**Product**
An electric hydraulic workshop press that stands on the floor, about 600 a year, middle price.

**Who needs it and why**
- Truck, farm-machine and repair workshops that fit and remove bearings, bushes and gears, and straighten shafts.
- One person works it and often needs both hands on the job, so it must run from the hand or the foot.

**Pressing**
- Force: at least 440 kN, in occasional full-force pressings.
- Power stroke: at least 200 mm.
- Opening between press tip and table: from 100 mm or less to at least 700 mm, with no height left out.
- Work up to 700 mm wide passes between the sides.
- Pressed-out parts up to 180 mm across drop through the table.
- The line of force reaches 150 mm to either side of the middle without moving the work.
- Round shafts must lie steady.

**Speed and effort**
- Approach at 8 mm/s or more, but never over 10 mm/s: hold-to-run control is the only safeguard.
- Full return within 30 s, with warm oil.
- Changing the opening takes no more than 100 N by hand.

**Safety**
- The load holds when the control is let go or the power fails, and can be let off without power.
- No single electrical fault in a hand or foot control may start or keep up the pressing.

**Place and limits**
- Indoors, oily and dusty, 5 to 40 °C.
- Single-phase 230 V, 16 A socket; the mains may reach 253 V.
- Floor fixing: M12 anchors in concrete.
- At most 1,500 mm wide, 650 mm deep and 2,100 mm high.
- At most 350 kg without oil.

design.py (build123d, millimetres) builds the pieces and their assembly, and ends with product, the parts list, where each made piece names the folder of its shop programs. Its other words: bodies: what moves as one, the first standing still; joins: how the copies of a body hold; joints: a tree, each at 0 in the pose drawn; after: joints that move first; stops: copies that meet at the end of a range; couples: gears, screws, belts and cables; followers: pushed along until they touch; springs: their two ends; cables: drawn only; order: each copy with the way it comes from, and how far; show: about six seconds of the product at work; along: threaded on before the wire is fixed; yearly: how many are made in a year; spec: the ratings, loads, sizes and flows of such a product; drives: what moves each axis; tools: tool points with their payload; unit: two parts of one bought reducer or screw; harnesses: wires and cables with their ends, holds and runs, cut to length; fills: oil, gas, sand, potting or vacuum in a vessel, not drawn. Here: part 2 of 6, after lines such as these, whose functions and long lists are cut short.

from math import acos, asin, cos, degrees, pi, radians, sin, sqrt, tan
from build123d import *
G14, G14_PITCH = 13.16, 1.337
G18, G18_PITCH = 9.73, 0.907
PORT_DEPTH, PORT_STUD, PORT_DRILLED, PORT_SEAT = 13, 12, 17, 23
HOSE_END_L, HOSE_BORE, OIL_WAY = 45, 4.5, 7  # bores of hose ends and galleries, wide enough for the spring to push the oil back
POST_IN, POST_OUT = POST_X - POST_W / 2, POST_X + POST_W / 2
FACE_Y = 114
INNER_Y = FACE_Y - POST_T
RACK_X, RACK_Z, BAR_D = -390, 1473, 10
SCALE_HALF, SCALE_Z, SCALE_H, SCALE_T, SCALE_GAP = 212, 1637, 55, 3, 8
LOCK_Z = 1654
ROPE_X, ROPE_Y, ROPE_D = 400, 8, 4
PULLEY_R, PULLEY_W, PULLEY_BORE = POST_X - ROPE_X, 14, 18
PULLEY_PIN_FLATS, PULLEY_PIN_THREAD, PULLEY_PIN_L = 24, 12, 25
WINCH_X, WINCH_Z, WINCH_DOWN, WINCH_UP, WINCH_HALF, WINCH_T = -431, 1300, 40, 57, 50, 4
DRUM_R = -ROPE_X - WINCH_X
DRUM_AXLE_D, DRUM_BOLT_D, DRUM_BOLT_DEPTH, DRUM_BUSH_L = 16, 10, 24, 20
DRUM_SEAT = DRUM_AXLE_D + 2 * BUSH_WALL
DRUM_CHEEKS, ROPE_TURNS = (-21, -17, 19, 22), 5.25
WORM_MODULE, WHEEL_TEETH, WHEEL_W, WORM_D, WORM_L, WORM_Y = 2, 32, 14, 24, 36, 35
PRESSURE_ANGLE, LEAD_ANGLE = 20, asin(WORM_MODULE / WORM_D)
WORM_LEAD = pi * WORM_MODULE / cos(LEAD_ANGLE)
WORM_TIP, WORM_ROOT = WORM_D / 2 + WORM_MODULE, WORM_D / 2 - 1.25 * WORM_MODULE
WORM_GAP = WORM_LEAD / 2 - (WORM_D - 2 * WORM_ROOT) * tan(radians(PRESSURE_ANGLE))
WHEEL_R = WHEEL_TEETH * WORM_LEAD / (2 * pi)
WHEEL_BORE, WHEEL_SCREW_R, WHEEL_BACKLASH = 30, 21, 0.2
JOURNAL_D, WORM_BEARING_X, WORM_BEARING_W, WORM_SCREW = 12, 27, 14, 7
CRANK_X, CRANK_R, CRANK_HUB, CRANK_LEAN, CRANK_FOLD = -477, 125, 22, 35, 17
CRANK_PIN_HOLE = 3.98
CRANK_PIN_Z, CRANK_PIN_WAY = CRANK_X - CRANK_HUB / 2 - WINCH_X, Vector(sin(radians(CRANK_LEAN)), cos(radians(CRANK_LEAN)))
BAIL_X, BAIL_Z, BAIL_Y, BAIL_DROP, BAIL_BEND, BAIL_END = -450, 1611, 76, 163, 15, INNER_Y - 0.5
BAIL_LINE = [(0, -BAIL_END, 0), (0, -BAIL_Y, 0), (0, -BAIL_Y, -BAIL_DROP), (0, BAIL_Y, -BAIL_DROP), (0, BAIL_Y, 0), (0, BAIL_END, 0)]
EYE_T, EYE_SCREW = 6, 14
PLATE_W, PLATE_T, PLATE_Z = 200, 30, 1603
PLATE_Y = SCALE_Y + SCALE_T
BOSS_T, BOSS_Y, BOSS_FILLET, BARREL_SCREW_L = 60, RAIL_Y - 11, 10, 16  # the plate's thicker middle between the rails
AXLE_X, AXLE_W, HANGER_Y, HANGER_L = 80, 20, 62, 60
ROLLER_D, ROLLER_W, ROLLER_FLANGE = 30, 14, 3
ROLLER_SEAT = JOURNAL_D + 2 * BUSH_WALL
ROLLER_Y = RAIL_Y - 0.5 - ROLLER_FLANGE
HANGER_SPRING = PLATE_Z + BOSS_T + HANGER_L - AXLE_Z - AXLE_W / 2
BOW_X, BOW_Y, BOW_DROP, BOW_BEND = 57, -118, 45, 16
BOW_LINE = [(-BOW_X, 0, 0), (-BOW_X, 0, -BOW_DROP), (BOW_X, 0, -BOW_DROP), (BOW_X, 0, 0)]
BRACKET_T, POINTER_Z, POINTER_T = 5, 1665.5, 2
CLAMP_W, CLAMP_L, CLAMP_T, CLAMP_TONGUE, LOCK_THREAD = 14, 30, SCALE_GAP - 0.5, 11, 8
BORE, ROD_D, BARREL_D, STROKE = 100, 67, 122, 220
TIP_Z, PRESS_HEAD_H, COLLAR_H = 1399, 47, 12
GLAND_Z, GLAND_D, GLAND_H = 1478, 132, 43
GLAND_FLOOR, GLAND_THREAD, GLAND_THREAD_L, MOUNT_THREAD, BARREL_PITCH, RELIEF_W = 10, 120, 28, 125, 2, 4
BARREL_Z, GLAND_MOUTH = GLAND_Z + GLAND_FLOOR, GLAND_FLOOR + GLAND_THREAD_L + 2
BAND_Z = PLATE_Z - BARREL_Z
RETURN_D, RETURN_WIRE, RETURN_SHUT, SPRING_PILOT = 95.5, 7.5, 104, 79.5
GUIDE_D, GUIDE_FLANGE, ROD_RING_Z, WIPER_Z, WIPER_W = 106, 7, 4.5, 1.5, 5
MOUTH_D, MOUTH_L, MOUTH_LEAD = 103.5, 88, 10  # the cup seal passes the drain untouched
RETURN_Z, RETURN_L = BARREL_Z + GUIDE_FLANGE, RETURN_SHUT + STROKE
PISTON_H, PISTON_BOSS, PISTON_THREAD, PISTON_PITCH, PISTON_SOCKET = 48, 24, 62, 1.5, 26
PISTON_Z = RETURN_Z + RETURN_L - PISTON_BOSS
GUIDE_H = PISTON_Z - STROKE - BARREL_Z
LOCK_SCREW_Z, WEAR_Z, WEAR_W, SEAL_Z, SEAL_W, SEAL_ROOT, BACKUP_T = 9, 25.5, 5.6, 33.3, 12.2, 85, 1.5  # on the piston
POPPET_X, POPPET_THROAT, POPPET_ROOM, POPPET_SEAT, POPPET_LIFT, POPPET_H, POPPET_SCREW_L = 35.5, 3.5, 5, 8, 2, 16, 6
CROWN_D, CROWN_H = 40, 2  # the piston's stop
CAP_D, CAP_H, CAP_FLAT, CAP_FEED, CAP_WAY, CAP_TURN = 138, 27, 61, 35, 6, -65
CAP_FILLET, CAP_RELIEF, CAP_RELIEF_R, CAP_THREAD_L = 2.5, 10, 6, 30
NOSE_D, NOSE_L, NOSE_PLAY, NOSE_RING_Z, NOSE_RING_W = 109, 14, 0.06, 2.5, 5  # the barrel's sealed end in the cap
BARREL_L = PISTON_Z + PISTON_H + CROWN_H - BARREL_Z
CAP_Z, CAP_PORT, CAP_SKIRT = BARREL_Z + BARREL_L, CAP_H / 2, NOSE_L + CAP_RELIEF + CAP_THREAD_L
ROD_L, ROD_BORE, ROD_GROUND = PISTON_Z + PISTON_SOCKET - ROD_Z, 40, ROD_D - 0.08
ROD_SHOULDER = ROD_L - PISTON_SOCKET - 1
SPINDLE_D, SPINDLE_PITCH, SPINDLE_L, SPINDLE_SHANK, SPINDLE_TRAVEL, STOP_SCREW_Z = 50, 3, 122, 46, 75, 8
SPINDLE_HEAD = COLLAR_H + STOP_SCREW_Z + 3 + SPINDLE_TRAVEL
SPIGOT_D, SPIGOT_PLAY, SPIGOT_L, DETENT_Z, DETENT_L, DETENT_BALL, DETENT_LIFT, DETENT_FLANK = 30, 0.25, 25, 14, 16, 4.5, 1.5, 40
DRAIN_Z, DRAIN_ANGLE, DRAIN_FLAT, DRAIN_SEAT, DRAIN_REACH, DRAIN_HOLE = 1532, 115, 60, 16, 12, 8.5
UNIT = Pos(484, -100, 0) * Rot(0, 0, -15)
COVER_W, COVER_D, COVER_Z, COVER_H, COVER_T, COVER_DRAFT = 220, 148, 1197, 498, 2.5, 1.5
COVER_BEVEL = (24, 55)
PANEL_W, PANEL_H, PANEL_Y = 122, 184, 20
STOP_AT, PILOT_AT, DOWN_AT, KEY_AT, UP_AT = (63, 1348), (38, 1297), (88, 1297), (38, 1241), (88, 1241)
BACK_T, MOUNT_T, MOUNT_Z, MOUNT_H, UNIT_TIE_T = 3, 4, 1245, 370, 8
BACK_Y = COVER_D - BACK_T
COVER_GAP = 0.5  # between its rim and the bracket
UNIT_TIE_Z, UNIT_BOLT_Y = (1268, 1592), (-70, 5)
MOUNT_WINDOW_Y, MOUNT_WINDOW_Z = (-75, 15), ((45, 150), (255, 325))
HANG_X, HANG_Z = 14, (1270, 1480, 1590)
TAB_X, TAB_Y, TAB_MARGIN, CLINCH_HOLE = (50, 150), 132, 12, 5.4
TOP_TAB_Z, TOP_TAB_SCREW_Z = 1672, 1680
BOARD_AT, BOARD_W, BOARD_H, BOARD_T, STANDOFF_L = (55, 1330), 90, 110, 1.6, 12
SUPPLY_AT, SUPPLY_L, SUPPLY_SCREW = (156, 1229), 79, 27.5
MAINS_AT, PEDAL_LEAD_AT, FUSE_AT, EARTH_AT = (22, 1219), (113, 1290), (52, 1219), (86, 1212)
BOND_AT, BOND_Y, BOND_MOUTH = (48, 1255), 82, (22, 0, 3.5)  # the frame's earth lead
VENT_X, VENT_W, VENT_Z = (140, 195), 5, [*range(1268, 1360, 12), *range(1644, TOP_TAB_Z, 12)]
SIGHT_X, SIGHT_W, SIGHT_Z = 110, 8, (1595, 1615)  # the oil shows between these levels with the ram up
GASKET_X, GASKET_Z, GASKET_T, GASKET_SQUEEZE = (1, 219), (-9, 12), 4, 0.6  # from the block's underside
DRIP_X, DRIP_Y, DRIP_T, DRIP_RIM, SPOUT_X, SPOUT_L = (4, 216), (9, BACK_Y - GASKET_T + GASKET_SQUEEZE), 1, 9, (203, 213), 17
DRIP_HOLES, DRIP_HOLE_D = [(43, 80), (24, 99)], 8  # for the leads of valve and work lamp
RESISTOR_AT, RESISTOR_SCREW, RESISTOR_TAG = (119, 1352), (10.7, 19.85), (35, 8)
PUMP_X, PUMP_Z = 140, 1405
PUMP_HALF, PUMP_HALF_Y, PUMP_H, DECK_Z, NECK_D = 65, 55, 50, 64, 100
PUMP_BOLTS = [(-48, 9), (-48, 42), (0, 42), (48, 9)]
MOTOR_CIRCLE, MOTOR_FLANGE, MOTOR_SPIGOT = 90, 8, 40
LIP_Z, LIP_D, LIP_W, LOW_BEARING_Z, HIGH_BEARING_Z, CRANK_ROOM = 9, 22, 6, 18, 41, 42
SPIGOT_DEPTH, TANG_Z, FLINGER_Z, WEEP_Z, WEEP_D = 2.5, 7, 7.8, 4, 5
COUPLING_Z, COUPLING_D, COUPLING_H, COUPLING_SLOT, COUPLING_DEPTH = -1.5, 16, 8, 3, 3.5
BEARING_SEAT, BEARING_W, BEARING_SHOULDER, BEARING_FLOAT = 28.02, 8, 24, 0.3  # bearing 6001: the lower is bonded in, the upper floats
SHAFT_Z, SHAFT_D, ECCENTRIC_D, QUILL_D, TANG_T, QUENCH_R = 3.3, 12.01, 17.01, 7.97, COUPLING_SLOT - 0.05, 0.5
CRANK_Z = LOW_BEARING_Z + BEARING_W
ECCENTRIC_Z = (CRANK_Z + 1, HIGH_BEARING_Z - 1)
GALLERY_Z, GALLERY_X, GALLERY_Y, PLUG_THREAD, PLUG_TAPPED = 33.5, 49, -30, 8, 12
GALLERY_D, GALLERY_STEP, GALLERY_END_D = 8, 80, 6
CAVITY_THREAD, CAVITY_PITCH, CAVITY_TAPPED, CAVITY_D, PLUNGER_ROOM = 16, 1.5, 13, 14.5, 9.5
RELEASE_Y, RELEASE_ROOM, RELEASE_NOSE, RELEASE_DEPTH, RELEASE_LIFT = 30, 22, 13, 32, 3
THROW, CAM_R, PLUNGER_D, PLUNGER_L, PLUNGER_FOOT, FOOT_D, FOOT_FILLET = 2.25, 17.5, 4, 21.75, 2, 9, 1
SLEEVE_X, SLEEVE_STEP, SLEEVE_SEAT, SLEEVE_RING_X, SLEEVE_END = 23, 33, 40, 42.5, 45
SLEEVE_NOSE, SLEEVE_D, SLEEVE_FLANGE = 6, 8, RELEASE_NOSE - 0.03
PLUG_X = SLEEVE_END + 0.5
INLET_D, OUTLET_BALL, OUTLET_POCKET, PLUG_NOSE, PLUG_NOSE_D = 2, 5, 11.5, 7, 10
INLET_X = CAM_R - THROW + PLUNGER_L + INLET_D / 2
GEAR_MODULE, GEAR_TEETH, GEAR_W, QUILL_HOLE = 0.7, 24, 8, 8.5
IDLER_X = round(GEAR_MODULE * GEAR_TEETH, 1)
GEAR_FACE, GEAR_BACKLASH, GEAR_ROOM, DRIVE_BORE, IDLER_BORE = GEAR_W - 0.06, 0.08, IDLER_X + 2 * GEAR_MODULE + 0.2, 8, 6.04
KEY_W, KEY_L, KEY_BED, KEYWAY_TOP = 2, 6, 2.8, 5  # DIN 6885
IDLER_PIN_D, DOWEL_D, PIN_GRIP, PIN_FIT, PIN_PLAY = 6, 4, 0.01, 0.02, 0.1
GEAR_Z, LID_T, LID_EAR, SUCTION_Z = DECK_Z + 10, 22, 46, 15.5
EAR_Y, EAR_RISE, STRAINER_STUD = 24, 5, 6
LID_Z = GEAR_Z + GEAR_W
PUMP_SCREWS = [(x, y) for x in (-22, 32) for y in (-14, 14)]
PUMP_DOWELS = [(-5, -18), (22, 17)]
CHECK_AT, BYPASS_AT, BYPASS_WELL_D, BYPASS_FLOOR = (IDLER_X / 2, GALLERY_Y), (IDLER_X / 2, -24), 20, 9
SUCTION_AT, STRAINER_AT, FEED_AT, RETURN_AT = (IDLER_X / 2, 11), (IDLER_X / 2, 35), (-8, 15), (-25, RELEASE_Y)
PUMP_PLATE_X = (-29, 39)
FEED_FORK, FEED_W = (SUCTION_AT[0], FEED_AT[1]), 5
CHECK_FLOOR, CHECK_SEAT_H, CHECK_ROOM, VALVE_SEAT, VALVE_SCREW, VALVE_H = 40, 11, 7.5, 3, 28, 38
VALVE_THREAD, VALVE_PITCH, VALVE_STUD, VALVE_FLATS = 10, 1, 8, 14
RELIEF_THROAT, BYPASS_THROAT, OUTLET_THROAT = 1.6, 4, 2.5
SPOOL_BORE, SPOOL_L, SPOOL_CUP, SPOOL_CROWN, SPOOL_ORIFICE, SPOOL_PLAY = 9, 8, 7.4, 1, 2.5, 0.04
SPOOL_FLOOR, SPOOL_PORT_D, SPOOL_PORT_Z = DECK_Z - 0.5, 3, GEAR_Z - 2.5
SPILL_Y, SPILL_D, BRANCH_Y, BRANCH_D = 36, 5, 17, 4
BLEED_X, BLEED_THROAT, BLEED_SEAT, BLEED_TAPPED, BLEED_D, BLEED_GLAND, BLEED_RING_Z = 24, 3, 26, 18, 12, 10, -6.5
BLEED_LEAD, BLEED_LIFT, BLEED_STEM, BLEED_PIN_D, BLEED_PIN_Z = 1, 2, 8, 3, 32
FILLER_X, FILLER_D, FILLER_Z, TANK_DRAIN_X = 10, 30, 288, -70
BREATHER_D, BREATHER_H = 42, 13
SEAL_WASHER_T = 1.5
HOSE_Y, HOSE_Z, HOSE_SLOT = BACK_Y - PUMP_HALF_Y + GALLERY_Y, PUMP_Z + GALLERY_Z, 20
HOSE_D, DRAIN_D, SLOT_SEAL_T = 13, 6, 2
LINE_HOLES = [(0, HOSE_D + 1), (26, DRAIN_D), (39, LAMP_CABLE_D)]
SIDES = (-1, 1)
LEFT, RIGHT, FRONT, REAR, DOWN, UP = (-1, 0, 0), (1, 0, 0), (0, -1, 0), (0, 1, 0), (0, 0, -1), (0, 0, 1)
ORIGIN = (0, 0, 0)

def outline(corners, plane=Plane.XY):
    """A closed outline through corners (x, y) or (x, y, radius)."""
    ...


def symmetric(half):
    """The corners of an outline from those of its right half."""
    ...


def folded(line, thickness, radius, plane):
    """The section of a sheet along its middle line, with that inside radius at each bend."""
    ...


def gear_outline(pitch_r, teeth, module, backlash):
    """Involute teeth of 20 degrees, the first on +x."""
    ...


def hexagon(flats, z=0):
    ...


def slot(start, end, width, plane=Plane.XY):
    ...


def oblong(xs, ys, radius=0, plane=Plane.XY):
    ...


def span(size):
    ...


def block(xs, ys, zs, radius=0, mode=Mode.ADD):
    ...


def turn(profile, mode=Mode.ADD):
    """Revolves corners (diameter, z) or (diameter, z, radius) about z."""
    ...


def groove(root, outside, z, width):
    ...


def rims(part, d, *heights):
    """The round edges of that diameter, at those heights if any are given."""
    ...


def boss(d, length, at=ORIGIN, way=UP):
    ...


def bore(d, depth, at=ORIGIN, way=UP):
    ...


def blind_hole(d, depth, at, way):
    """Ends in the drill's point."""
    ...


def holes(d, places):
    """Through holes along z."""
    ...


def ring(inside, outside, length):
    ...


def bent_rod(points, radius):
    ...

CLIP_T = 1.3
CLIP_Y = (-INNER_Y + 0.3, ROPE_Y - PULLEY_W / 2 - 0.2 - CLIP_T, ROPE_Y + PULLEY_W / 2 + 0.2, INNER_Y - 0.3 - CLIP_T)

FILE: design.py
def make_pulley_axle():
    with BuildPart() as part:
        Cylinder((PULLEY_BORE - 0.1) / 2, 2 * FACE_Y)
        chamfer(part.edges().filter_by(GeomType.CIRCLE), 1)
        for y in CLIP_Y:
            groove(12, PULLEY_BORE, y - 0.025, CLIP_T + 0.05)  # DIN 6799 12
    return part.part


def make_pulley_pin():
    journal, d, flats = PULLEY_W + 1, PULLEY_PIN_THREAD, PULLEY_PIN_FLATS
    crown = -journal - 6
    with BuildPart() as part:
        turn([(0, -journal), (PULLEY_BORE - 0.1, -journal), (PULLEY_BORE - 0.1, 0), (d, 0), (d, PULLEY_PIN_L), (0, PULLEY_PIN_L)])
        chamfer(rims(part, d, PULLEY_PIN_L), 1.2)
        chamfer(rims(part, PULLEY_BORE - 0.1, 0), 0.4)
        extrude(hexagon(flats, crown), 6)
        turn([(flats - 1, crown), (flats + 6, crown), (flats + 6, crown + 2)], Mode.SUBTRACT)
    return part.part


def make_drum():
    core, flange, end, seat, hub = 2 * DRUM_R - ROPE_D, 76, WINCH_HALF - 0.3, WORM_Y - WHEEL_W / 2, WHEEL_BORE - 0.04
    front, start, stop, back = DRUM_CHEEKS
    with BuildPart() as part:
        turn([(DRUM_SEAT, -end), (hub, -end), (hub, front, 3), (flange, front), (flange, start), (core, start), (core, stop), (flange, stop), (flange, back),
              (54, back), (54, seat), (hub, seat), (hub, end), (DRUM_SEAT, end)])
        chamfer(rims(part, flange) + rims(part, hub, -end, end) + rims(part, DRUM_SEAT), 0.6)
        for place in PolarLocations(WHEEL_SCREW_R, 3):
            bore(5, 15, place.position + (0, 0, seat), DOWN)
        bore(ROPE_D + 0.5, start - front, (DRUM_R + 1, 0, front))  # the rope's end passes here to its stop
    return part.part


def make_drum_axle():
    with BuildPart() as part:
        Cylinder((DRUM_AXLE_D - 0.06) / 2, 2 * WINCH_HALF)
        chamfer(part.edges().filter_by(GeomType.CIRCLE), 0.5)
        for side in SIDES:
            bore(DRUM_BOLT_D, DRUM_BOLT_DEPTH, (0, 0, side * WINCH_HALF), (0, 0, -side))
    return part.part


def make_worm_wheel():
    twist = degrees(WHEEL_W * tan(LEAD_ANGLE) / WHEEL_R)
    teeth = Pos(0, 0, -WHEEL_W / 2) * Rot(0, 0, -twist / 2) * gear_outline(WHEEL_R, WHEEL_TEETH, WORM_MODULE, WHEEL_BACKLASH).face()
    with BuildPart() as part:
        add(Solid.extrude_linear_with_rotation(teeth, ORIGIN, (0, 0, WHEEL_W), twist))
        Hole(WHEEL_BORE / 2)
        chamfer(rims(part, WHEEL_BORE), 0.6)
        with PolarLocations(WHEEL_SCREW_R, 3):
            Hole(2.75)
    return part.part


def worm_blank():
    shoulder, journal = WORM_BEARING_X - WORM_BEARING_W / 2 - 0.1, JOURNAL_D - 0.05
    near, far = CRANK_X - CRANK_HUB + 2 - WINCH_X, WORM_BEARING_X + WORM_BEARING_W / 2
    with BuildPart() as part:
        boss(journal, far - near, (0, 0, near))
        chamfer(rims(part, journal), 0.8)
        Cylinder(9, 2 * shoulder)
        Cylinder(WORM_TIP, WORM_L, rotation=(0, 0, 90))
        chamfer(rims(part, 2 * WORM_TIP), WORM_MODULE)
    return part.part


def make_worm():
    """One start, right-handed; it locks itself."""
    blank = worm_blank()
    flank = [(r, WORM_GAP / 2 + (r - WORM_ROOT) * tan(radians(PRESSURE_ANGLE))) for r in (WORM_ROOT, WORM_TIP + 0.5)]
    gap = outline(flank + [(r, -z) for r, z in reversed(flank)], Plane.XZ).face()
    one_turn = Solid.sweep(gap, Edge.make_helix(WORM_LEAD, WORM_LEAD, WORM_D / 2), is_frenet=True)
    with BuildPart() as part:
        add(blank)
        for k in range(-4, 4):
            add(Pos(0, 0, k * WORM_LEAD) * one_turn, mode=Mode.SUBTRACT)
        bore(CRANK_PIN_HOLE, 2 * JOURNAL_D, Vector(0, 0, CRANK_PIN_Z) - CRANK_PIN_WAY * JOURNAL_D, CRANK_PIN_WAY)
    return part.part


def make_worm_bearing():
    sole = WINCH_HALF - WORM_Y
    with BuildPart() as part:
        extrude(outline([(sole, -12), (sole, 12), (-11, 12, 8), (-11, -12, 8)]), WORM_BEARING_W / 2, both=True)
        Hole(JOURNAL_D / 2)
        chamfer(rims(part, JOURNAL_D), 0.5)
        for side in SIDES:
            bore(5, 9, (sole, side * WORM_SCREW, 0), LEFT)
        bore(3, 12, (0, 12, 0), FRONT)  # oil hole
    return part.part


def make_side_handle():
    return bent_rod(BAIL_LINE, BAIL_BEND)


def make_handle_eye():
    with BuildPart() as part:
        extrude(slot((0, 2 - EYE_SCREW), (0, EYE_SCREW - 2), 20), EYE_T)
        holes(BAR_D + 0.4, [(0, 0)])
        holes(5.5, [(0, -EYE_SCREW), (0, EYE_SCREW)])
    return part.part


# Carriage

DRAIN_WAY = Vector(cos(radians(DRAIN_ANGLE)), sin(radians(DRAIN_ANGLE)), 0)
DRAIN_AT = DRAIN_WAY * (DRAIN_FLAT + DRAIN_REACH)


def make_carriage_plate():
    """Under load its two milled seats bear under the head; its fillets and the rim of its bore then peak at 520 MPa."""
    with BuildPart() as part:
        block(span(PLATE_W), (-PLATE_Y, PLATE_Y), (0, BOSS_T), 2)
        for side in SIDES:
            seat = [(side * BOSS_Y, PLATE_T, BOSS_FILLET), (side * PLATE_Y, PLATE_T), (side * PLATE_Y, BOSS_T), (side * BOSS_Y, BOSS_T)]
            extrude(outline(seat, Plane.YZ), PLATE_W / 2, both=True, mode=Mode.SUBTRACT)
        Hole(MOUNT_THREAD / 2)
        bore(MOUNT_THREAD + 2, RELIEF_W, (0, 0, BOSS_T), DOWN)
        holes(DRAIN_HOLE, [DRAIN_AT])
        for place in GridLocations(2 * AXLE_X, 2 * HANGER_Y, 2, 2):
            bore(8, 19, place.position + (0, 0, BOSS_T), DOWN)
            bore(6.8, BOSS_T, place.position)
        bore(8, PLATE_W / 2, (0, 0, BOSS_T / 2), LEFT)  # locks the barrel
        blind_hole(9, (PLATE_W - MOUNT_THREAD) / 2 - BARREL_SCREW_L - 1, (-PLATE_W / 2, 0, BOSS_T / 2), RIGHT)
    return part.part


def make_carriage_handle():
    return bent_rod(BOW_LINE, BOW_BEND)


def make_pointer_bracket():
    with BuildPart() as part:
        extrude(outline(symmetric([(25, PLATE_Z + 2 - LOCK_Z), (25, -2, 5), (9, 16, 2)])), BRACKET_T)
        Hole(4.25)
    return part.part


def make_pointer():
    with BuildPart() as part:
        extrude(outline(symmetric([(12, 0, 0.8), (2.5, 14), (1, 21)])), POINTER_T)
    return part.part


def make_clamp_nut():
    """Runs behind the scale, its tongue in the slot."""
    with BuildPart() as part:
        block(span(CLAMP_W), span(CLAMP_L), (-CLAMP_T, 0))
        block(span(CLAMP_W), span(CLAMP_TONGUE), (0, SCALE_T - 1))
        Hole(LOCK_THREAD / 2)
    return part.part


ROLLER_CLIP_Y = ROLLER_Y + ROLLER_W + 0.2


def make_roller_axle():
    with BuildPart() as part:
        Cylinder((JOURNAL_D - 0.06) / 2, 2 * (ROLLER_CLIP_Y + 3.3))
        chamfer(part.edges().filter_by(GeomType.CIRCLE), 0.5)
        Box(AXLE_W, AXLE_W, 2 * (ROLLER_Y - 0.2))
        for side in SIDES:
            groove(9, JOURNAL_D, side * (ROLLER_CLIP_Y - 0.025), side * 1.15)  # DIN 6799 9
            bore(10.2, AXLE_W, (-AXLE_W / 2, 0, side * HANGER_Y), RIGHT)
    return part.part


def make_roller():
    flange = ROLLER_D + 6
    with BuildPart() as part:
        turn([(ROLLER_SEAT, 0), (flange, 0), (flange, ROLLER_FLANGE), (ROLLER_D, ROLLER_FLANGE), (ROLLER_D, ROLLER_W), (ROLLER_SEAT, ROLLER_W)])
        chamfer(rims(part, flange) + rims(part, ROLLER_D, ROLLER_W) + rims(part, ROLLER_SEAT, ROLLER_W), 0.5)
    return part.part


def make_hanger_spring():
    return ring(11, 16, HANGER_SPRING)


# Cylinder

CAP_MOUTH = (0, -CAP_FLAT, CAP_PORT)
NOSE_Z, CAP_THREAD_Z = BARREL_L - NOSE_L, (BARREL_L - CAP_SKIRT, BARREL_L - NOSE_L - CAP_RELIEF)


def make_barrel():
    """Gland, carriage plate and cap all screw on, so that no weld holds the pressure or draws the honed bore in. Its wall bears 330 MPa, and yields at 900."""
    neck, band, (low, high), nose = GLAND_THREAD_L + RELIEF_W, BAND_Z + BOSS_T, CAP_THREAD_Z, NOSE_D - NOSE_PLAY
    with BuildPart() as part:
        turn([(GLAND_THREAD - 3, 0), (GLAND_THREAD, 1.5), (GLAND_THREAD, neck), (BARREL_D, neck + 1), (BARREL_D, BAND_Z), (MOUNT_THREAD, BAND_Z + 1.5), (MOUNT_THREAD, band), (BARREL_D, band + 3),
              (BARREL_D, low - 3), (MOUNT_THREAD, low), (MOUNT_THREAD, high), (nose, NOSE_Z - 2), (nose, BARREL_L - 5.5), (nose - 1.4, BARREL_L - 2), (nose - 5.4, BARREL_L), (BORE, BARREL_L),
              (BORE, MOUTH_L + MOUTH_LEAD), (MOUTH_D, MOUTH_L), (MOUTH_D, GUIDE_FLANGE), (GUIDE_D, GUIDE_FLANGE), (GUIDE_D, 2), (GUIDE_D + 1.5, 0)])
        groove(GLAND_THREAD - 3, GLAND_THREAD, GLAND_THREAD_L, RELIEF_W)
        groove(NOSE_D - 4, NOSE_D, NOSE_Z + NOSE_RING_Z, NOSE_RING_W)  # O-ring 104 x 2.5 and its anti-extrusion ring
        port = DRAIN_WAY * DRAIN_FLAT + (0, 0, DRAIN_Z - BARREL_Z)
        bore(DRAIN_SEAT, 3, port, DRAIN_WAY)
        bore(G18, 12, port, -DRAIN_WAY)  # G1/8 drain
    return part.part


def make_cylinder_cap():
    """From its floor, which is screwed home on the barrel's end. The skirt bears 225 MPa, and 700 at the foot of its wide fillet"""
    relief = MOUNT_THREAD + 0.5
    with BuildPart() as part:
        turn([(0, 0), (NOSE_D, 0, CAP_FILLET), (NOSE_D, 1.8 - NOSE_L), (NOSE_D + 1.4, -NOSE_L), (relief, -NOSE_L, CAP_RELIEF_R), (relief, 0.25 - NOSE_L - CAP_RELIEF), (MOUNT_THREAD, -NOSE_L - CAP_RELIEF),
              (MOUNT_THREAD, -CAP_SKIRT), (CAP_D, -CAP_SKIRT), (CAP_D, -4), (BARREL_D, CAP_H), (0, CAP_H)])
        chamfer(rims(part, CAP_D, -CAP_SKIRT), 1)
        bore(PORT_SEAT, CAP_D / 2 - CAP_FLAT, CAP_MOUTH, FRONT)
        bore(G14, PORT_DRILLED, CAP_MOUTH, REAR)  # G1/4 port
        blind_hole(OIL_WAY, CAP_FLAT - CAP_FEED + 4, CAP_MOUTH, REAR)
        blind_hole(CAP_WAY, CAP_PORT, (0, -CAP_FEED, 0), UP)
    return part.part


def make_gland_nut():
    with BuildPart() as part:
        turn([(ROD_D + 5.5, 0), (GLAND_D, 0), (GLAND_D, GLAND_H), (BARREL_D + 0.5, GLAND_H), (BARREL_D + 0.5, GLAND_MOUTH), (GLAND_THREAD, GLAND_MOUTH), (GLAND_THREAD, GLAND_FLOOR),
              (ROD_D + 0.6, GLAND_FLOOR), (ROD_D + 0.6, WIPER_Z + WIPER_W), (ROD_D + 5.5, WIPER_Z + WIPER_W)])
        chamfer(rims(part, GLAND_D), 1.5)
        chamfer(rims(part, ROD_D + 5.5, 0), 0.4)
        groove(ROD_D + 1, ROD_D + 8, WIPER_Z, WIPER_W)  # closed wiper groove, ISO 6195 A
        groove(GLAND_THREAD - 1, GLAND_THREAD + 0.5, GLAND_FLOOR, RELIEF_W)
        for side in SIDES:
            blind_hole(8, 5, (0, side * 52, 0), UP)  # for a face spanner
    return part.part


def make_guide_bush():
    """Its flange seats the return spring, and its top stops the piston."""
    with BuildPart() as part:
        turn([(ROD_D, 0), (GUIDE_D - 0.05, 0), (GUIDE_D - 0.05, GUIDE_FLANGE), (SPRING_PILOT, GUIDE_FLANGE), (SPRING_PILOT, GUIDE_H - 6), (SPRING_PILOT - 3, GUIDE_H), (ROD_D, GUIDE_H)])
        chamfer(rims(part, ROD_D) + rims(part, GUIDE_D - 0.05, 0), 0.5)
        groove(GUIDE_D - 4, GUIDE_D, GUIDE_FLANGE / 2 - 1.7, 3.4)  # O-ring 102 x 2.5
        groove(ROD_D - 1, ROD_D + 3.4, ROD_RING_Z - 1.4, 2.8)  # O-ring 66 x 2, lightly squeezed: it holds no pressure
    return part.part


def make_rod():
    """A tube: the spindle screws in from below, and the piston bears on its top."""
    d = ROD_GROUND
    with BuildPart() as part:
        turn([(SPINDLE_D, 0), (d - 2, 0), (d, 2), (d, ROD_SHOULDER - 0.5), (d - 1, ROD_SHOULDER), (PISTON_THREAD, ROD_SHOULDER), (PISTON_THREAD, ROD_L - 1), (PISTON_THREAD - 2, ROD_L),
              (ROD_BORE, ROD_L), (ROD_BORE, SPINDLE_L), (SPINDLE_D, SPINDLE_L)])
        groove(PISTON_THREAD - 2.3, PISTON_THREAD, ROD_SHOULDER, RELIEF_W)
        groove(ROD_BORE, SPINDLE_D + 0.5, SPINDLE_L, 2 * SPINDLE_PITCH)
        bore(6, ROD_D / 2, (0, 0, STOP_SCREW_Z), REAR)
    return part.part


def make_piston():
    """Closed on top, so that only its cup seal and the stroke valve hold the oil."""
    d = BORE - 0.2
    with BuildPart() as part:
        turn([(0, 0), (SPRING_PILOT - 2, 0), (SPRING_PILOT, 2), (SPRING_PILOT, PISTON_BOSS), (d, PISTON_BOSS), (d, PISTON_H), (0, PISTON_H)])
        boss(CROWN_D, CROWN_H, (0, 0, PISTON_H))
        chamfer(rims(part, d), 0.8)
        bore(PISTON_THREAD, PISTON_SOCKET)
        groove(PISTON_THREAD - 1, PISTON_THREAD + 0.4, PISTON_SOCKET, -RELIEF_W)
        groove(BORE - 3, BORE, WEAR_Z, WEAR_W)
        groove(SEAL_ROOT, BORE, SEAL_Z, SEAL_W)
        bore(6, BORE / 2, (0, 0, LOCK_SCREW_Z), LEFT)
        # Stroke valve: room, throat and outlet
        blind_hole(POPPET_ROOM, PISTON_H - POPPET_SEAT - 0.3 * (POPPET_ROOM - POPPET_THROAT), (POPPET_X, 0, PISTON_H), DOWN)
        bore(6, POPPET_SCREW_L + 3, (POPPET_X, 0, PISTON_H), DOWN)
        holes(POPPET_THROAT, [(POPPET_X, 0)])
        bore(2.5, 6, (POPPET_X, 0, POPPET_SEAT / 2), RIGHT)
    return part.part


POPPET_STEM, POPPET_HEAD = POPPET_THROAT - 0.7, POPPET_ROOM - 0.5
POPPET_CONE = [(d, POPPET_LIFT + POPPET_SEAT + (d - POPPET_THROAT) / 2) for d in (POPPET_STEM, POPPET_HEAD)]
POPPET_SPRING_Z, POPPET_SCREW_Z = PISTON_Z - POPPET_LIFT + POPPET_H, PISTON_Z + PISTON_H - POPPET_SCREW_L - 0.5


def make_stroke_poppet():
    """From its tip. The guide bush lifts its cone off the seat just before the stroke ends, and the oil spills to the drain."""
    with BuildPart() as part:
        turn([(0, 0), (POPPET_STEM, 0), *POPPET_CONE, (POPPET_HEAD, POPPET_H), (0, POPPET_H)])
        chamfer(rims(part, POPPET_STEM, 0), 0.2)
    return part.part


def make_poppet_spring():
    return ring(3.5, 4.5, POPPET_SCREW_Z - POPPET_SPRING_Z)


def make_return_spring():
    return ring(RETURN_D - 2 * RETURN_WIRE, RETURN_D, RETURN_L)


def make_spindle():
    """From the underside of its knurled collar; its threaded head ends its travel on the stop screw."""
    d, top = SPIGOT_D - SPIGOT_PLAY, COLLAR_H + SPINDLE_L
    root, mouth = d - 2 * DETENT_LIFT, 1 + DETENT_LIFT / tan(radians(DETENT_FLANK))
    with BuildPart() as part:
        turn([(0, -SPIGOT_L), (d - 4, -SPIGOT_L), (d, 4 - SPIGOT_L), (d, -DETENT_Z - mouth), (root, -DETENT_Z - 1), (root, 1 - DETENT_Z), (d, mouth - DETENT_Z), (d, 0, 0.8),
              (ROD_D - 1, 0), (ROD_D + 1, 1), (ROD_D + 1, COLLAR_H - 1), (ROD_D - 1, COLLAR_H), (SPINDLE_SHANK, COLLAR_H, 2), (SPINDLE_SHANK, SPINDLE_HEAD),
              (SPINDLE_D, SPINDLE_HEAD), (SPINDLE_D, top - 2), (SPINDLE_D - 4, top), (0, top)])
    return part.part


def make_press_head():
    with BuildPart() as part:
        turn([(0, 0), (ROD_D - 2, 0), (ROD_D, 1), (ROD_D, 7), (ROD_D - 2, 8), (ROD_D - 2, 10), (ROD_D, 11), (ROD_D, PRESS_HEAD_H - 1), (ROD_D - 2, PRESS_HEAD_H), (0, PRESS_HEAD_H)])
        bore(SPIGOT_D, SPIGOT_L + 1, (0, 0, PRESS_HEAD_H), DOWN)
        chamfer(rims(part, SPIGOT_D, PRESS_HEAD_H), 1)
        fillet(rims(part, SPIGOT_D, PRESS_HEAD_H - SPIGOT_L - 1), 1)
        bore(8, ROD_D / 2, (0, 0, PRESS_HEAD_H - DETENT_Z), REAR)  # for the detent
    return part.part


# Power unit: housing

COVER_SLOPE = tan(radians(COVER_DRAFT))


def cover_corners(inset, y):
    grow = y * COVER_SLOPE - inset
    left, right, low, high = -grow, COVER_W + grow, -grow, COVER_H + grow
    across, up = COVER_BEVEL[0] + 0.35 * grow, COVER_BEVEL[1] + 0.8 * grow
    return [(left, low), (right - across, low), (right, low + up), (right, high - up), (right - across, high), (left, high)]


def panel_recess(inset):
    grow = 0.8 * inset
    with BuildPart() as part:
        loft([oblong((-40 - flare, PANEL_W + flare + grow), (-40 - flare, PANEL_H + flare + grow), 10 + flare + grow, Plane.XZ.offset(-y - inset)) for flare, y in ((0, PANEL_Y), (5, 0))])
        fillet(part.edges().group_by(Axis.Y)[-1], 2 + inset)
    return part.part


def cover_body(inset):
    """The cover's outside, or with its wall as inset, the room in it."""
    recess = panel_recess(inset)
    with BuildPart() as part:
        extrude(outline(cover_corners(inset, COVER_D), Plane.XZ.offset(-COVER_D)), COVER_D - inset, taper=COVER_DRAFT)
        fillet([e for e in part.edges() if e.bounding_box().size.Y > 1], 9 - inset)
        fillet(part.edges().group_by(Axis.Y)[0], 6 - inset)
        # A step along the right edge, and the cranked channel down the front
        x, (across, up) = COVER_W - 10 - 0.6 * inset, COVER_BEVEL
        step = [(x - 2 * across, -up), (x, up + 2, 12), (x, COVER_H - up - 2, 12), (x - 2 * across, COVER_H + up), (x + 40, COVER_H + up), (x + 40, -up)]
        extrude(outline(step, Plane.XZ.offset(-inset)), -2.5, taper=30, mode=Mode.SUBTRACT)
        channel = [(159, -20), (159, 290), (132, 330), (132, COVER_H + 20)]
        extrude(folded(channel, 16 + 0.8 * inset, 8 - 0.4 * inset, Plane.XZ.offset(-inset)), -2 - 0.1 * inset, taper=50 - 2 * inset, mode=Mode.SUBTRACT)
        add(recess, mode=Mode.SUBTRACT)
    return part.part


def tab_screws():
    """Where the screws meet the cover's outside, and their way out."""
    return [(Vector(x, TAB_Y, COVER_H / 2 + side * (COVER_H / 2 + TAB_Y * COVER_SLOPE)), Vector(0, -COVER_SLOPE, side).normalized()) for side in SIDES for x in TAB_X]


FILLER_HOLE = Vector(PUMP_X + FILLER_X, BACK_Y - PUMP_HALF_Y, COVER_H + 4)


def make_unit_cover():
    outside, inside = cover_body(0), cover_body(COVER_T)
    hose_z = HOSE_Z - COVER_Z
    with BuildPart() as part:
        add(outside)
        add(inside, mode=Mode.SUBTRACT)
        split(bisect_by=Plane.XZ.offset(COVER_GAP - COVER_D))
        for x, z in (STOP_AT, PILOT_AT, DOWN_AT, KEY_AT, UP_AT):
            bore(22.5, COVER_T, (x, PANEL_Y, z - COVER_Z), REAR)  # 22 mm devices, IEC 60947-5-1
        for at, way in tab_screws():
            bore(5, 3 * COVER_T, at + way * COVER_T, -way)
        extrude(slot((HOSE_Y, hose_z), (COVER_D + 20, hose_z), HOSE_SLOT, Plane.YZ), 8, both=True, mode=Mode.SUBTRACT)  # for the hose
        bore(BREATHER_D + 2, 8, FILLER_HOLE, DOWN)  # oil is filled with the cover on
    return part.part


def make_slot_seal():
    """Closes the cover's slot; its slit slides over the hose, and grips drain and lamp cable."""
    with BuildPart() as part:
        block((-18, 80), span(36), (0, SLOT_SEAL_T), 3)
        block((0, 80), span(1), (0, SLOT_SEAL_T), mode=Mode.SUBTRACT)
        for x, d in LINE_HOLES:
            holes(d, [(x, 0)])
    return part.part


BOARD_HOLES = [(x * (BOARD_W / 2 - 5), z * (BOARD_H / 2 - 5)) for x in SIDES for z in SIDES]
RESISTOR_SCREWS = [(RESISTOR_AT[0] + side * RESISTOR_SCREW[0], RESISTOR_AT[1] + side * RESISTOR_SCREW[1]) for side in SIDES]


def cover_tab(side, root, end):
    """Lies in the cover's floor (-1) or roof (1), and is folded at y = root into a leg that ends at z = end."""
    flange = [(y, COVER_H / 2 + side * (COVER_H / 2 - COVER_T - BACK_T / 2 + y * COVER_SLOPE)) for y in (TAB_Y - 10, root)]
    extrude(folded([*flange, (root, end)], BACK_T, BACK_T, Plane.YZ.offset(TAB_X[0] - TAB_MARGIN)), TAB_X[1] - TAB_X[0] + 2 * TAB_MARGIN)
    for at, way in tab_screws():
        if way.Z * side > 0:
            bore(CLINCH_HOLE, 8, at, -way)


def make_cover_bracket():
    """Unscrews, so that the tank lifts off the pump in place"""
    with BuildPart() as part:
        cover_tab(1, BACK_Y - BACK_T / 2, TOP_TAB_Z - COVER_Z)
        for x in TAB_X:
            bore(CLINCH_HOLE, BACK_T, (x, BACK_Y, TOP_TAB_SCREW_Z - COVER_Z), FRONT)
    return part.part

def make_back_plate():
    corners = [(x, min(max(z, 6), COVER_H - 6), 6) for x, z in cover_corners(COVER_T + 1, BACK_Y)]
    drilled = [(9, [(PUMP_X + x, PUMP_Z + z) for x, z in PUMP_BOLTS]), (8.75, [(HANG_X, z) for z in HANG_Z]), (16.2, [MAINS_AT, PEDAL_LEAD_AT]), (12.2, [FUSE_AT]), (4, [EARTH_AT]),
               (CLINCH_HOLE, [BOND_AT]), (4.2, [(BOARD_AT[0] + x, BOARD_AT[1] + z) for x, z in BOARD_HOLES]), (3.4, [(SUPPLY_AT[0] + side * SUPPLY_SCREW, SUPPLY_AT[1]) for side in SIDES]),
               (3, RESISTOR_SCREWS), (4.5, [(x, TOP_TAB_SCREW_Z) for x in TAB_X]),
               *[(d, [(PUMP_X + x, HOSE_Z)]) for x, d in ((GALLERY_X, 30), (BLEED_X, BLEED_STEM + 1.5), (RETURN_AT[0], 22))]]
    with BuildPart() as part:
        extrude(outline(corners, Plane.XZ.offset(-COVER_D)), BACK_T)
        cover_tab(-1, BACK_Y + BACK_T / 2, COVER_H / 2)
        for d, places in drilled:
            for x, z in places:
                bore(d, BACK_T, (x, BACK_Y, z - COVER_Z), REAR)
        for z in VENT_Z:
            extrude(slot(*[(x, z - COVER_Z) for x in VENT_X], VENT_W, Plane.XZ.offset(-COVER_D)), BACK_T, mode=Mode.SUBTRACT)
        extrude(slot(*[(SIGHT_X, z - COVER_Z) for z in SIGHT_Z], SIGHT_W, Plane.XZ.offset(-COVER_D)), BACK_T, mode=Mode.SUBTRACT)
        block((SPOUT_X[0] - 2, SPOUT_X[1] + 2), (BACK_Y, COVER_D), (PUMP_Z - COVER_Z - 4, PUMP_Z - COVER_Z + 4), mode=Mode.SUBTRACT)
    return part.part


def make_drip_gasket():
    """Glued on the back plate round the block and the spout: oil that runs down the plate passes over it into the tray"""
    (left, right), (low, high), pump, spout = GASKET_X, GASKET_Z, PUMP_X - PUMP_HALF, 0.2 - DRIP_T
    with BuildPart() as part:
        extrude(outline([(left, low), (right, low), (right, high), (SPOUT_X[1], high), (SPOUT_X[1], spout), (SPOUT_X[0], spout), (SPOUT_X[0], 0), (pump, 0), (pump, high), (left, high)]), GASKET_T)
    return part.part


def make_drip_wall():
    """Closes the front of the drip tray, welded tight all along"""
    with BuildPart() as part:
        block(DRIP_X, (-DRIP_T, DRIP_RIM), (0, DRIP_T))
    return part.part


def make_drip_tray():
    """Parts the oil from the electrics under it, and leads a leak out through the back plate; its rear edge presses into the gasket. From the block's underside"""
    (left, right), (front, rear), half = DRIP_X, DRIP_Y, DRIP_T / 2
    with BuildPart() as part:
        sides = [(left + half, DRIP_RIM), (left + half, -half), (right - half, -half), (right - half, DRIP_RIM)]
        extrude(folded(sides, DRIP_T, DRIP_T, Plane.XZ.offset(-rear)), rear - front)
        block(SPOUT_X, (rear, rear + SPOUT_L), (-DRIP_T, 0))
        holes(DRIP_HOLE_D, DRIP_HOLES)
        with Locations((PUMP_X, BACK_Y - PUMP_HALF_Y)):
            Hole(MOTOR_SPIGOT / 2 + 0.25)
            with PolarLocations(MOTOR_CIRCLE / 2, 4, 45):
                Hole(2.75)
    return part.part


def hose_window(grow, x):
    z = HOSE_Z - MOUNT_Z
    return oblong((-60 - grow, 15 + grow), (z - 22 - grow, z + 38 + grow), 15 + grow, Plane.YZ.offset(x))


def make_unit_bracket():
    """From the uprights' outer edge; its leg lies behind the back plate."""
    home = Pos(-POST_OUT, 0, -MOUNT_Z)
    along, behind = UNIT.x_axis.direction, UNIT.y_axis.direction
    tip = (home * UNIT * Pos(HANG_X + 16, COVER_D + MOUNT_T / 2, 0)).position
    corner = tip - along * (tip.X - MOUNT_T / 2) / along.X
    with BuildPart() as part:
        extrude(folded([(corner.X, 4 - INNER_Y), (corner.X, corner.Y), (tip.X, tip.Y)], MOUNT_T, MOUNT_T, Plane.XY), MOUNT_H)
        for z in UNIT_TIE_Z:
            for y in UNIT_BOLT_Y:
                bore(9, MOUNT_T, (0, y, z - MOUNT_Z), RIGHT)
        for z in HANG_Z:
            bore(6.6, 2 * MOUNT_T, (home * UNIT * Pos(HANG_X, COVER_D - 1, z)).position, behind)
        extrude(hose_window(0, 0), MOUNT_T, mode=Mode.SUBTRACT)
        for zs in MOUNT_WINDOW_Z:
            extrude(oblong(MOUNT_WINDOW_Y, zs, 15, Plane.YZ), MOUNT_T, mode=Mode.SUBTRACT)
    return part.part


def make_control_board():
    with BuildPart() as part:
        block(span(BOARD_W), span(BOARD_H), (0, BOARD_T), 2)
        holes(3.2, BOARD_HOLES)
    return part.part


# Power unit: two-stage pump

# Plugged drillings from the right face: y, diameter, and the x where each ends
SIDE_WAYS, SIDE_PLUG_DEPTH = [(SPILL_Y, SPILL_D, RETURN_AT[0]), (BRANCH_Y, BRANCH_D, BLEED_X - 2)], 8.5


def on_rear(x):
    return x, PUMP_HALF_Y, GALLERY_Z


def make_pump_block():
    with BuildPart() as part:
        block((-PUMP_HALF, PUMP_HALF), (-PUMP_HALF_Y, PUMP_HALF_Y), (0, PUMP_H))
        turn([(0, PUMP_H), (NECK_D - 0.2, PUMP_H), (NECK_D - 0.2, DECK_Z - 2), (NECK_D - 2, DECK_Z), (0, DECK_Z)])
        groove(NECK_D - 4.6, NECK_D, PUMP_H + 5, 4)  # O-ring 95 x 3
        # Motor spigot, lip seal, bearing and crank room
        bore(MOTOR_SPIGOT, SPIGOT_DEPTH)
        bore(LIP_D, LIP_Z + LIP_W)
        bore(WEEP_D, PUMP_HALF, (0, 0, WEEP_Z), RIGHT)  # what passes the seal runs out to the drip tray
        bore(LIP_D - 2, LOW_BEARING_Z)
        for d, floor in ((BEARING_SHOULDER, LOW_BEARING_Z - 1), (BEARING_SEAT, LOW_BEARING_Z), (CRANK_ROOM, CRANK_Z)):
            bore(d, DECK_Z, (0, 0, floor))
        chamfer(rims(part, MOTOR_SPIGOT, 0) + rims(part, LIP_D, SPIGOT_DEPTH) + rims(part, BEARING_SEAT, CRANK_Z) + rims(part, CRANK_ROOM, DECK_Z), 0.6)
        # Plunger cavities, and the cross drillings that join them to the gallery
        for side in SIDES:
            blind_hole(CAVITY_D, PUMP_HALF - PLUG_X, (side * PUMP_HALF, 0, GALLERY_Z), (-side, 0, 0))
            for d, depth in ((CAVITY_THREAD, CAVITY_TAPPED), (RELEASE_NOSE, PUMP_HALF - SLEEVE_SEAT), (PLUNGER_ROOM, PUMP_HALF)):
                bore(d, depth, (side * PUMP_HALF, 0, GALLERY_Z), (-side, 0, 0))
            for d, depth in ((PLUG_THREAD, PLUG_TAPPED), (OIL_WAY, PUMP_HALF_Y + RELEASE_Y)):
                bore(d, depth, (side * GALLERY_X, -PUMP_HALF_Y, GALLERY_Z), REAR)
        outlet = (-PUMP_HALF, GALLERY_Y, GALLERY_Z)
        bore(G14, PORT_DRILLED, outlet, RIGHT)  # G1/4 port
        blind_hole(GALLERY_D, GALLERY_STEP, outlet, RIGHT)
        bore(GALLERY_END_D, PUMP_HALF + GALLERY_X, outlet, RIGHT)
        # Release and relief valves, and their ways to the tank
        release = (-PUMP_HALF, RELEASE_Y, GALLERY_Z)
        for mouth, way in ((release, RIGHT), (on_rear(GALLERY_X), FRONT)):
            blind_hole(CAVITY_D, RELEASE_ROOM, mouth, way)  # its cone leads the O-ring in
            bore(CAVITY_THREAD, CAVITY_TAPPED, mouth, way)
            bore(RELEASE_NOSE, RELEASE_DEPTH, mouth, way)
        bore(OIL_WAY + 1, PUMP_HALF + RETURN_AT[0], release, RIGHT)
        blind_hole(OIL_WAY + 2, DECK_Z - GALLERY_Z + 4.5, (*RETURN_AT, DECK_Z), DOWN)
        for y, d, end in SIDE_WAYS:
            bore(PLUG_THREAD, SIDE_PLUG_DEPTH, (PUMP_HALF, y, GALLERY_Z), LEFT)
            bore(d, PUMP_HALF - end, (PUMP_HALF, y, GALLERY_Z), LEFT)
        # Hand release, and the tank's drain
        for d, depth in ((BLEED_D, BLEED_GLAND), (PLUG_THREAD, BLEED_TAPPED), (OIL_WAY, BLEED_SEAT), (BLEED_THROAT, PUMP_HALF_Y - BRANCH_Y)):
            bore(d, depth, on_rear(BLEED_X), FRONT)
        chamfer(max(rims(part, BLEED_D, GALLERY_Z), key=lambda rim: rim.arc_center.Y), BLEED_LEAD)  # leads the O-ring in
        for d, depth in ((VALVE_THREAD, PLUG_TAPPED), (OIL_WAY, PUMP_HALF_Y - RETURN_AT[1])):
            bore(d, depth, on_rear(RETURN_AT[0]), FRONT)
        # Check valve of the gear stage
        bore(VALVE_THREAD, CHECK_SEAT_H, (*CHECK_AT, DECK_Z), DOWN)
        bore(BYPASS_THROAT, DECK_Z - GALLERY_Z, (*CHECK_AT, DECK_Z), DOWN)
        bore(CHECK_ROOM, DECK_Z - CHECK_FLOOR, (*CHECK_AT, DECK_Z), DOWN)
        for x, y in PUMP_SCREWS:
            bore(5, 14, (x, y, DECK_Z), DOWN)
        for place in PolarLocations(MOTOR_CIRCLE / 2, 4, 45):
            bore(5, 12, place.position)
        for x, z in PUMP_BOLTS:
            bore(8, 14, (x, PUMP_HALF_Y, z), FRONT)
    return part.part


# Idler pin and dowels are trapped between blind holes: places, diameter, depth
PUMP_PINS = [([(IDLER_X, 0)], IDLER_PIN_D, 8), (PUMP_DOWELS, DOWEL_D, 7)]


def pump_plate_blank(thickness, back=((0, 25, 20),)):
    left, right = PUMP_PLATE_X
    extrude(outline([(left, -18, 6), (IDLER_X / 2, -40, 10), (right, -19, 6), (right, 21, 6), *back, (left, 21, 6)]), thickness)
    holes(5.5, PUMP_SCREWS)


def make_bearing_plate():
    top, drop, spigot = GEAR_Z - DECK_Z, DECK_Z - HIGH_BEARING_Z, CRANK_ROOM - 0.04
    with BuildPart() as part:
        pump_plate_blank(top)
        boss(spigot, drop, way=DOWN)
        bore(BEARING_SEAT, BEARING_W + BEARING_FLOAT, (0, 0, -drop))
        bore(BEARING_SHOULDER, BEARING_W + 2, (0, 0, -drop))
        chamfer(rims(part, spigot, -drop) + rims(part, BEARING_SEAT, -drop), 0.5)
        Hole(QUILL_HOLE / 2)
        holes(4, [FEED_AT])
        holes(SPOOL_BORE, [CHECK_AT])
        bore(SPOOL_PORT_D, SPOOL_BORE, (*CHECK_AT, SPOOL_PORT_Z - DECK_Z), FRONT)  # the flow valve spills here
        for places, d, depth in PUMP_PINS:
            for x, y in places:
                bore(d - PIN_GRIP, depth, (x, y, top), DOWN)
    return part.part


def make_gear_plate():
    with BuildPart() as part:
        pump_plate_blank(GEAR_W)
        holes(GEAR_ROOM, [(0, 0), (IDLER_X, 0)])
        extrude(slot(FEED_FORK, CHECK_AT, 6), GEAR_W, mode=Mode.SUBTRACT)
        extrude(slot(FEED_FORK, FEED_AT, FEED_W), GEAR_W, mode=Mode.SUBTRACT)  # strained oil for the plungers
        holes(DOWEL_D + PIN_FIT, PUMP_DOWELS)
    return part.part


def make_pump_lid():
    """The strainer hangs from its ear into the tank's neck, where it stays under oil with the ram right out; the ear is raised, so that it unscrews in place."""
    ear = (SUCTION_AT[0], LID_EAR, SUCTION_Z)
    with BuildPart() as part:
        pump_plate_blank(LID_T, [(ear[0] - side * PLUG_THREAD, LID_EAR, 6) for side in SIDES])
        block(PUMP_PLATE_X, (EAR_Y, LID_EAR), (0, EAR_RISE), mode=Mode.SUBTRACT)
        holes(VALVE_THREAD, [BYPASS_AT])
        bore(BYPASS_WELL_D, LID_T, (*BYPASS_AT, BYPASS_FLOOR))  # the bypass spills under the lowest oil level
        for places, d, depth in PUMP_PINS:
            for x, y in places:
                bore(d + PIN_FIT, depth + PIN_PLAY, (x, y, 0))
        bore(G18, SUCTION_Z + 2, (*STRAINER_AT, 0))  # G1/8 for the strainer
        bore(OIL_WAY + 0.5, SUCTION_Z + 2, (*SUCTION_AT, 0))
        blind_hole(OIL_WAY, LID_EAR - SUCTION_AT[1], ear, FRONT)
        bore(PLUG_THREAD, PLUG_TAPPED, ear, FRONT)
    return part.part


def pump_gear_blank(d):
    extrude(gear_outline(IDLER_X / 2, GEAR_TEETH, GEAR_MODULE, GEAR_BACKLASH), GEAR_FACE)
    Hole(d / 2)


def make_drive_gear():
    with BuildPart() as part:
        pump_gear_blank(DRIVE_BORE)
        block((0, KEYWAY_TOP), span(KEY_W), (0, GEAR_W), mode=Mode.SUBTRACT)
    return part.part


def make_idler_gear():
    with BuildPart() as part:
        pump_gear_blank(IDLER_BORE)
    return part.part


def key_outline():
    reach = (KEY_L - KEY_W) / 2
    return slot((0, GEAR_Z + GEAR_W / 2 - reach), (0, GEAR_Z + GEAR_W / 2 + reach), KEY_W, Plane.YZ.offset(KEY_BED))


def make_pump_shaft():
    """Heights from the underside of the block."""
    (low, high), shoulder, top = ECCENTRIC_Z, HIGH_BEARING_Z + BEARING_W + 0.5, LID_Z - 0.3
    with BuildPart() as part:
        turn([(0, SHAFT_Z), (SHAFT_D - 1, SHAFT_Z), (SHAFT_D - 1, FLINGER_Z - 1.5), (SHAFT_D, FLINGER_Z), (SHAFT_D, shoulder - 1), (SHAFT_D - 1, shoulder), (QUILL_D, shoulder), (QUILL_D, top - 0.4), (QUILL_D - 0.8, top), (0, top)])
        for d, z, width in ((SHAFT_D, low, -1.5), (SHAFT_D, high, 1.5), (QUILL_D, shoulder, 1.5)):
            groove(d - 0.6, d + 0.1, z, width)  # grinding relief
        boss(ECCENTRIC_D, high - low, (0, THROW, low))  # bearing 6003
        for side in SIDES:
            extrude(oblong((side * TANG_T / 2, side * SHAFT_D), (0, TANG_Z), QUENCH_R, Plane.XZ), SHAFT_D, both=True, mode=Mode.SUBTRACT)  # its tang, across the motor's
        extrude(key_outline(), KEY_W, mode=Mode.SUBTRACT)
    return part.part


def make_coupling():
    """An Oldham disc: it slides on the crossed tangs of motor and pump, and takes up 0.5 of offset between them."""
    with BuildPart() as part:
        boss(COUPLING_D, COUPLING_H)
        block(span(COUPLING_D), span(COUPLING_SLOT), (0, COUPLING_DEPTH), mode=Mode.SUBTRACT)
        block(span(COUPLING_SLOT), span(COUPLING_D), (COUPLING_H - COUPLING_DEPTH, COUPLING_H), mode=Mode.SUBTRACT)
    return part.part


def make_plunger():
    with BuildPart() as part:
        turn([(0, 0), (FOOT_D, 0), (FOOT_D, PLUNGER_FOOT), (PLUNGER_D - 0.01, PLUNGER_FOOT, FOOT_FILLET), (PLUNGER_D - 0.01, PLUNGER_L), (0, PLUNGER_L)])
        chamfer(rims(part, FOOT_D), 0.3)
    return part.part


def make_plunger_sleeve():
    """Its nose guides the plunger close to the foot. The plunger uncovers the inlet ports at the end of its way out; the outlet ball seats on the far face, and the oil holds the flange on its shoulder."""
    step, seat, length = [x - SLEEVE_X for x in (SLEEVE_STEP, SLEEVE_SEAT, SLEEVE_END)]
    with BuildPart() as part:
        turn([(PLUNGER_D, 0), (SLEEVE_NOSE, 0), (SLEEVE_NOSE, step, QUENCH_R / 2), (SLEEVE_D, step), (SLEEVE_D, seat, QUENCH_R), (SLEEVE_FLANGE, seat), (SLEEVE_FLANGE, length), (PLUNGER_D, length)])
        chamfer(rims(part, SLEEVE_NOSE, 0) + rims(part, SLEEVE_FLANGE), 0.5)
        groove(RELEASE_NOSE - 2.4, RELEASE_NOSE, SLEEVE_RING_X - SLEEVE_X - 1, 2)  # O-ring 10 x 1.5
        bore(INLET_D, SLEEVE_D, (-SLEEVE_D / 2, 0, INLET_X - SLEEVE_X), RIGHT)
    return part.part


PLUG_HEAD = PUMP_HALF + SEAL_WASHER_T - PLUG_X


def make_outlet_plug():
    """Its head seats on the bonded seal, which its collar centres; its nose stands just clear of the sleeve."""
    nose = PLUG_NOSE_D
    with BuildPart() as part:
        turn([(0, 0), (nose, 0), (nose, PLUG_NOSE), (CAVITY_THREAD - 2, PLUG_NOSE), (CAVITY_THREAD, PLUG_NOSE + 1), (CAVITY_THREAD, PLUG_HEAD), (0, PLUG_HEAD)])
        groove(CAVITY_THREAD - 2.3, CAVITY_THREAD, PLUG_HEAD - SEAL_WASHER_T, -3)
        extrude(hexagon(22, PLUG_HEAD), 6)
        bore(OUTLET_BALL + 1, OUTLET_POCKET)
        bore(OUTLET_THROAT, nose, (-nose / 2, 0, GALLERY_X - PLUG_X), RIGHT)
    return part.part


def make_check_seat():
    """Its nose seals on the floor of the threaded hole."""
    nose = VALVE_THREAD - 1.4
    with BuildPart() as part:
        turn([(BYPASS_THROAT, 0), (nose, 0), (nose, 3), (VALVE_THREAD, 3.7), (VALVE_THREAD, CHECK_SEAT_H - 1.2), (nose, CHECK_SEAT_H - 0.5), (BYPASS_THROAT, CHECK_SEAT_H - 0.5)])
        blind_hole(5, 6, (0, 0, CHECK_SEAT_H), DOWN)
        extrude(hexagon(5, CHECK_SEAT_H), -4.5, mode=Mode.SUBTRACT)
    return part.part
